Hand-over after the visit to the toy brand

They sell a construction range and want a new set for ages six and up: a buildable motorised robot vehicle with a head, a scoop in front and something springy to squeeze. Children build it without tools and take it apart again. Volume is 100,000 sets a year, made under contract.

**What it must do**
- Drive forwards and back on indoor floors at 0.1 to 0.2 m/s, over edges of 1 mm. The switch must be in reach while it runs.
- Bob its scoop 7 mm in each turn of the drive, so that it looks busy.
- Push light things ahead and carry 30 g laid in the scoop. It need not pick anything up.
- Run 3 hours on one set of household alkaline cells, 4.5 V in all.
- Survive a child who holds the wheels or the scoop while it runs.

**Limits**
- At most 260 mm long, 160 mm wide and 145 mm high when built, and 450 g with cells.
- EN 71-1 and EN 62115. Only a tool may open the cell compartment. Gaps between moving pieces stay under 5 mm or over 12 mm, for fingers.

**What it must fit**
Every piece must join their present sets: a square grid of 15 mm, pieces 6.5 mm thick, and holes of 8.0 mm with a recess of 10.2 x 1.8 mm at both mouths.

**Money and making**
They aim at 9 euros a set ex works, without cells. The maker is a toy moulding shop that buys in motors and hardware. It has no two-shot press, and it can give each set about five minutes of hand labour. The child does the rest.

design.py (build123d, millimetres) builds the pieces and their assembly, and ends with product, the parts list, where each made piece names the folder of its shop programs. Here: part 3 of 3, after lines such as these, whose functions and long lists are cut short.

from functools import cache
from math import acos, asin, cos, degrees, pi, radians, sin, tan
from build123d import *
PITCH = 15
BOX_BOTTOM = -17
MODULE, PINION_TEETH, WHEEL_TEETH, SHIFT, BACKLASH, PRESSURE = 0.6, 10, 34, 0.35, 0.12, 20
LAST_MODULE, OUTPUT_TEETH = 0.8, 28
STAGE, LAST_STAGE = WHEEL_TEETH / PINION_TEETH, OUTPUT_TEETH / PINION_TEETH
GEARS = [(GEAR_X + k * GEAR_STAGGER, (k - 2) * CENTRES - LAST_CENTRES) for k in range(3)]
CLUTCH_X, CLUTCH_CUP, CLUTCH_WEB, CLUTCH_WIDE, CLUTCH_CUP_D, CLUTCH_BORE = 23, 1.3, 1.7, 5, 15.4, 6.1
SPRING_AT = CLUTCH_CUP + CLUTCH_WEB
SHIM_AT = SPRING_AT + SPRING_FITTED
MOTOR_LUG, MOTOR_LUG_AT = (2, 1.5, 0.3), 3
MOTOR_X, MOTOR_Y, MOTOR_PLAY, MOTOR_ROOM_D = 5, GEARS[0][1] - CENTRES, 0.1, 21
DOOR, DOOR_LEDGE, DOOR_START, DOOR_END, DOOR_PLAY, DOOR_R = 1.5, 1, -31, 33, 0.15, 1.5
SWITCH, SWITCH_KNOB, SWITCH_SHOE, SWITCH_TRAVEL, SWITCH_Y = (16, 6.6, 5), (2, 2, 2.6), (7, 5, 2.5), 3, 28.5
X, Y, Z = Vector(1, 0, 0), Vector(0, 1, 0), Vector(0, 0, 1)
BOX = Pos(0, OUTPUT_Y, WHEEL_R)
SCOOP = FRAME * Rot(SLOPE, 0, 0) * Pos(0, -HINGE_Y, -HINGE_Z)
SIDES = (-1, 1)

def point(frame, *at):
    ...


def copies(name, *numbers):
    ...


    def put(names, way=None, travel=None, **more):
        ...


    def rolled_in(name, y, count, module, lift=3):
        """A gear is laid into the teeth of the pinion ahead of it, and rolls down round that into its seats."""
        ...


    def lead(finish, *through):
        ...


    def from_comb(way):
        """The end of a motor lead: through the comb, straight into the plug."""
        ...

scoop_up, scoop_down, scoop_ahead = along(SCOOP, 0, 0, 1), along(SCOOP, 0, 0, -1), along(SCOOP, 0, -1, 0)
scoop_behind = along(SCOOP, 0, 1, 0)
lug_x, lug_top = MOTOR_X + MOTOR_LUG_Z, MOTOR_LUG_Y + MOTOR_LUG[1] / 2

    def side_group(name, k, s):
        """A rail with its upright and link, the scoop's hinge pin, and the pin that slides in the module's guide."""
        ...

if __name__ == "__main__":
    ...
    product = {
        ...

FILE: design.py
        # The scoop lies on the uprights' ends, 29 ahead of its hinge. At the bottom of its stroke the pin heads under its lip
        # clear the floor by 3.7, and by 2 with every play against them.
        "stops": [
            {"joint": "scoop", "at": 0, "between": ["Fifteen-hole plate-1", "Upright-1"]},
            {"joint": "scoop", "at": 13.5, "between": ["Under plate-1", "Upright-1"]},
            *[{"joint": "switch", "at": s * SWITCH_TRAVEL, "between": ["Switch knob-1", "Switch body-1"]} for s in SIDES],
        ],
        "couples": [
            {"follows": "gear 3", "drive": "output", "ratio": -LAST_STAGE, "between": ["Last cluster gear-1", "Output gear-1"]},
            {"follows": "gear 2", "drive": "gear 3", "ratio": -STAGE, "between": ["Cluster gear-2", "Last cluster gear-1"]},
            {"follows": "gear 1", "drive": "gear 2", "ratio": -STAGE, "between": ["Cluster gear-1", "Cluster gear-2"]},
            {"follows": "rotor", "drive": "gear 1", "ratio": -STAGE, "between": ["Pinion-1", "Cluster gear-1"]},
        ],
        "springs": [{"copy": "Clutch spring-1", "from": ["wheels", point(BOX, CLUTCH_X + SPRING_AT, 0, 0)], "to": ["wheels", point(BOX, CLUTCH_X + SHIM_AT, 0, 0)]}],
        # Rolling with the payload takes 0.03 N m. Rated is 31 % of the motor's stall torque through the gears at 66 %; peak is the clutch's.
        "drives": [{"joint": "output", "by": ["Motor can-1", "Motor rotor-1"], "rated": 0.07, "peak": 0.11, "speed": 310, "brake": False}],
        "rolls": {"along": [0, -1, 0], "wheels": [["output", "Tyre-1"], ["output", "Tyre-2"]], "driven_by": "output"},
        "tools": [{"on": "Five-hole beam-1", "at": point(SCOOP, 0, 1.5 * PITCH, 0), "payload_kg": 0.03}],
        # One rail: 4.5 V from three LR03 cells in series, 0.2 A running and 0.8 A with the motor stalled.
        # Both end contacts are soldered into the board. Plus goes through its resettable fuse (0.35 A hold) to the reversing switch,
        # which is the stop control, worked by the slider in the module's back. The motor's two leads plug in behind it, across 100 nF.
        "cables": [
            lead("yellow rubber", ((lug_x, MOTOR_Y - MOTOR_LUG_AT, lug_top), X), ((lug_x + 3.5, MOTOR_Y + 1, lug_top), Y), ((lug_x + 3.5, MOTOR_Y + 8, lug_top), Y), *from_comb(1)),
            lead("blue rubber", ((lug_x, MOTOR_Y + MOTOR_LUG_AT + MOTOR_LUG[0] / 2, lug_top), Y), ((lug_x, MOTOR_Y + 8, lug_top), Y), *from_comb(-1)),
        ],
        "order": [
            put("Lower shell-1"),
            put(["Slider-1", "Door nut-1", *copies("Bridge contact", 1, 2)], Z, 25),
            {"group": "motor", "steps": [put(["Motor can-1", "Motor rotor-1"]), put("Pinion-1", X, 10)]},
            put("@motor", Z, 25),
            # The gears go in one at a time, each held by both ends of its pin.
            *[step for k, gear in enumerate([*copies("Cluster gear", 1, 2), "Last cluster gear-1"], 1) for step in (
                {"group": f"cluster {k}", "steps": [put(gear), put(f"Gear pin-{k}", -X, 16)]},
                rolled_in(f"@cluster {k}", GEARS[k - 1][1], WHEEL_TEETH, MODULE))],
            {"group": "axle", "steps": [
                put("Axle-1"), put("Output gear-1", X, 25), put("Clutch spring-1", X, 20), put("Clutch shim-1", X, 15), put("Clutch clip-1", -Y, 10)]},
            rolled_in("@axle", 0, OUTPUT_TEETH, LAST_MODULE),
            {"group": "board", "steps": [
                put("Switch board-1"), put(["Switch body-1", "Switch knob-1"], -Z, 10), put(["Motor socket-1", *copies("End contact", 1, 2)], -Z, 10)]},
            put("@board", Z, 25),
            put(copies("Tapping screw", 5, 6), Z, 20),  # then the six pegs are heat-staked in one stroke, beside the board
            put("Motor plug-1", -Y, 6),
            put("Upper shell-1", Z, 25),  # once the leads lie in their comb and the teeth and dogs are greased
            put(copies("Tapping screw", 1, 2, 3, 4), -Z, 25),
            put(copies("Cell", 1, 2, 3), -Z, 15),
            put("Screw retainer-1", -Z, 8),
            put("Battery door-1", turn={"at": point(BOX, DOOR_START, 0, BOX_BOTTOM + DOOR), "axis": [0, 1, 0], "angle": 10}, path=[[3, 0, -0.6], [0, 0, -15]]),
            put("Door screw-1", -Z, 10),
            *[step for k, s in enumerate(SIDES, 1) for step in (
                {"group": f"wheel {k}", "steps": [put(f"Wheel-{k}"), put(f"Tyre-{k}", -s * X, 8)]},
                put(f"@wheel {k}", s * X, 10))],
            put("Nine-hole beam-3", -Z, 10),
            put(copies("Runner", 1, 2), -Z, 16),
            put("Fifteen-hole plate-3", Y, 10),
            put(copies("Pin", 18, 19), Y, 16),
            {"group": "scoop", "steps": [
                put("Seven-hole beam-1"),
                put(copies("Fifteen-hole plate", 1, 2), scoop_up, 10),
                put(copies("Pin", 1, 2, 4, 5), scoop_down, 16),
                put("Five-hole beam-1", scoop_up, 10),
                put("Pin-3", scoop_down, 16),
                put("Under plate-1", scoop_down, 10),
                put(copies("Pin", 6, 7, 20, 21, 22), scoop_down, 16),
                put(copies("Black cube", 1, 2), scoop_down, 10),
                put(copies("Red cube", 5, 6, 7), scoop_up, 10),
                put("Seven-hole beam-2", scoop_ahead, 10),
                put(copies("Red cube", 14, 15), scoop_up, 10),
                put("Five-hole beam-4", scoop_behind, 10),
                put(copies("Red cube", 1, 3), scoop_up, 10),
                put(copies("Red cube", 2, 4), scoop_up, 10)]},
            {"group": "head", "steps": [
                put("Neck plate-1"),
                put(copies("Red cube", 8, 9, 10, 11), -Z, 10),
                put(copies("Five-hole beam", 2, 3), -Y, 8),
                put(copies("Red cube", 12, 13), Z, 10),
                {"group": "brow", "steps": [put("Three-hole beam-1"), put(copies("Black cube", 3, 4), -Z, 10), put("Cap-1", Z, 10)]},
                put("Face plate-1", -Y, 10),
                put(copies("Pin", 16, 17), -Y, 16),
                put("@brow", Z, 20),
                put("Triangle-3", -X, 10),
                put("Triangle-4", X, 10),
                *[put([f"Eye {part}-{k}" for part in ("back", "pupil", "dome")], -Y, 8) for k in (1, 2)],
                put(copies("Grey spacer", 1, 3), -X, 10),
                put(copies("Grey spacer", 2, 4), X, 10)]},
            side_group("left side", 1, -1),
            side_group("right side", 2, 1),
            put("@left side", -X, 10),
            put("@scoop", path=[[8, 0, 0], [0, 0, 60]]),
            put("@head", path=[[8, 0, 0], [0, 0, 40]]),
            put("@right side", X, 10),
            put("Triangle-1", -X, 10),
            put("Triangle-2", X, 10),
            put("Zigzag band-1", path=[[0, 3, 0], [0, 0, 70]]),
            put("Pin-14", -X, 16),
            put("Pin-15", X, 16),
        ],
        "show": [
            {"move": {"switch": SWITCH_TRAVEL}, "seconds": 0.3},
            {"move": {"output": 1080}, "seconds": 4, "steady": True},
            {"move": {"switch": 0}, "seconds": 0.3},
            {"move": {"scoop": 13}, "seconds": 0.8},
            {"move": {"scoop": 0}, "seconds": 0.7},
        ],
        "carries": [{"on": ["Fifteen-hole plate-1", "Fifteen-hole plate-2"], "newtons": 0.3}],
        "spec": {"grams": 445, "volts": 4.5, "watts": 0.9, "run_hours": 3, "use": "toy, indoor"},
    }
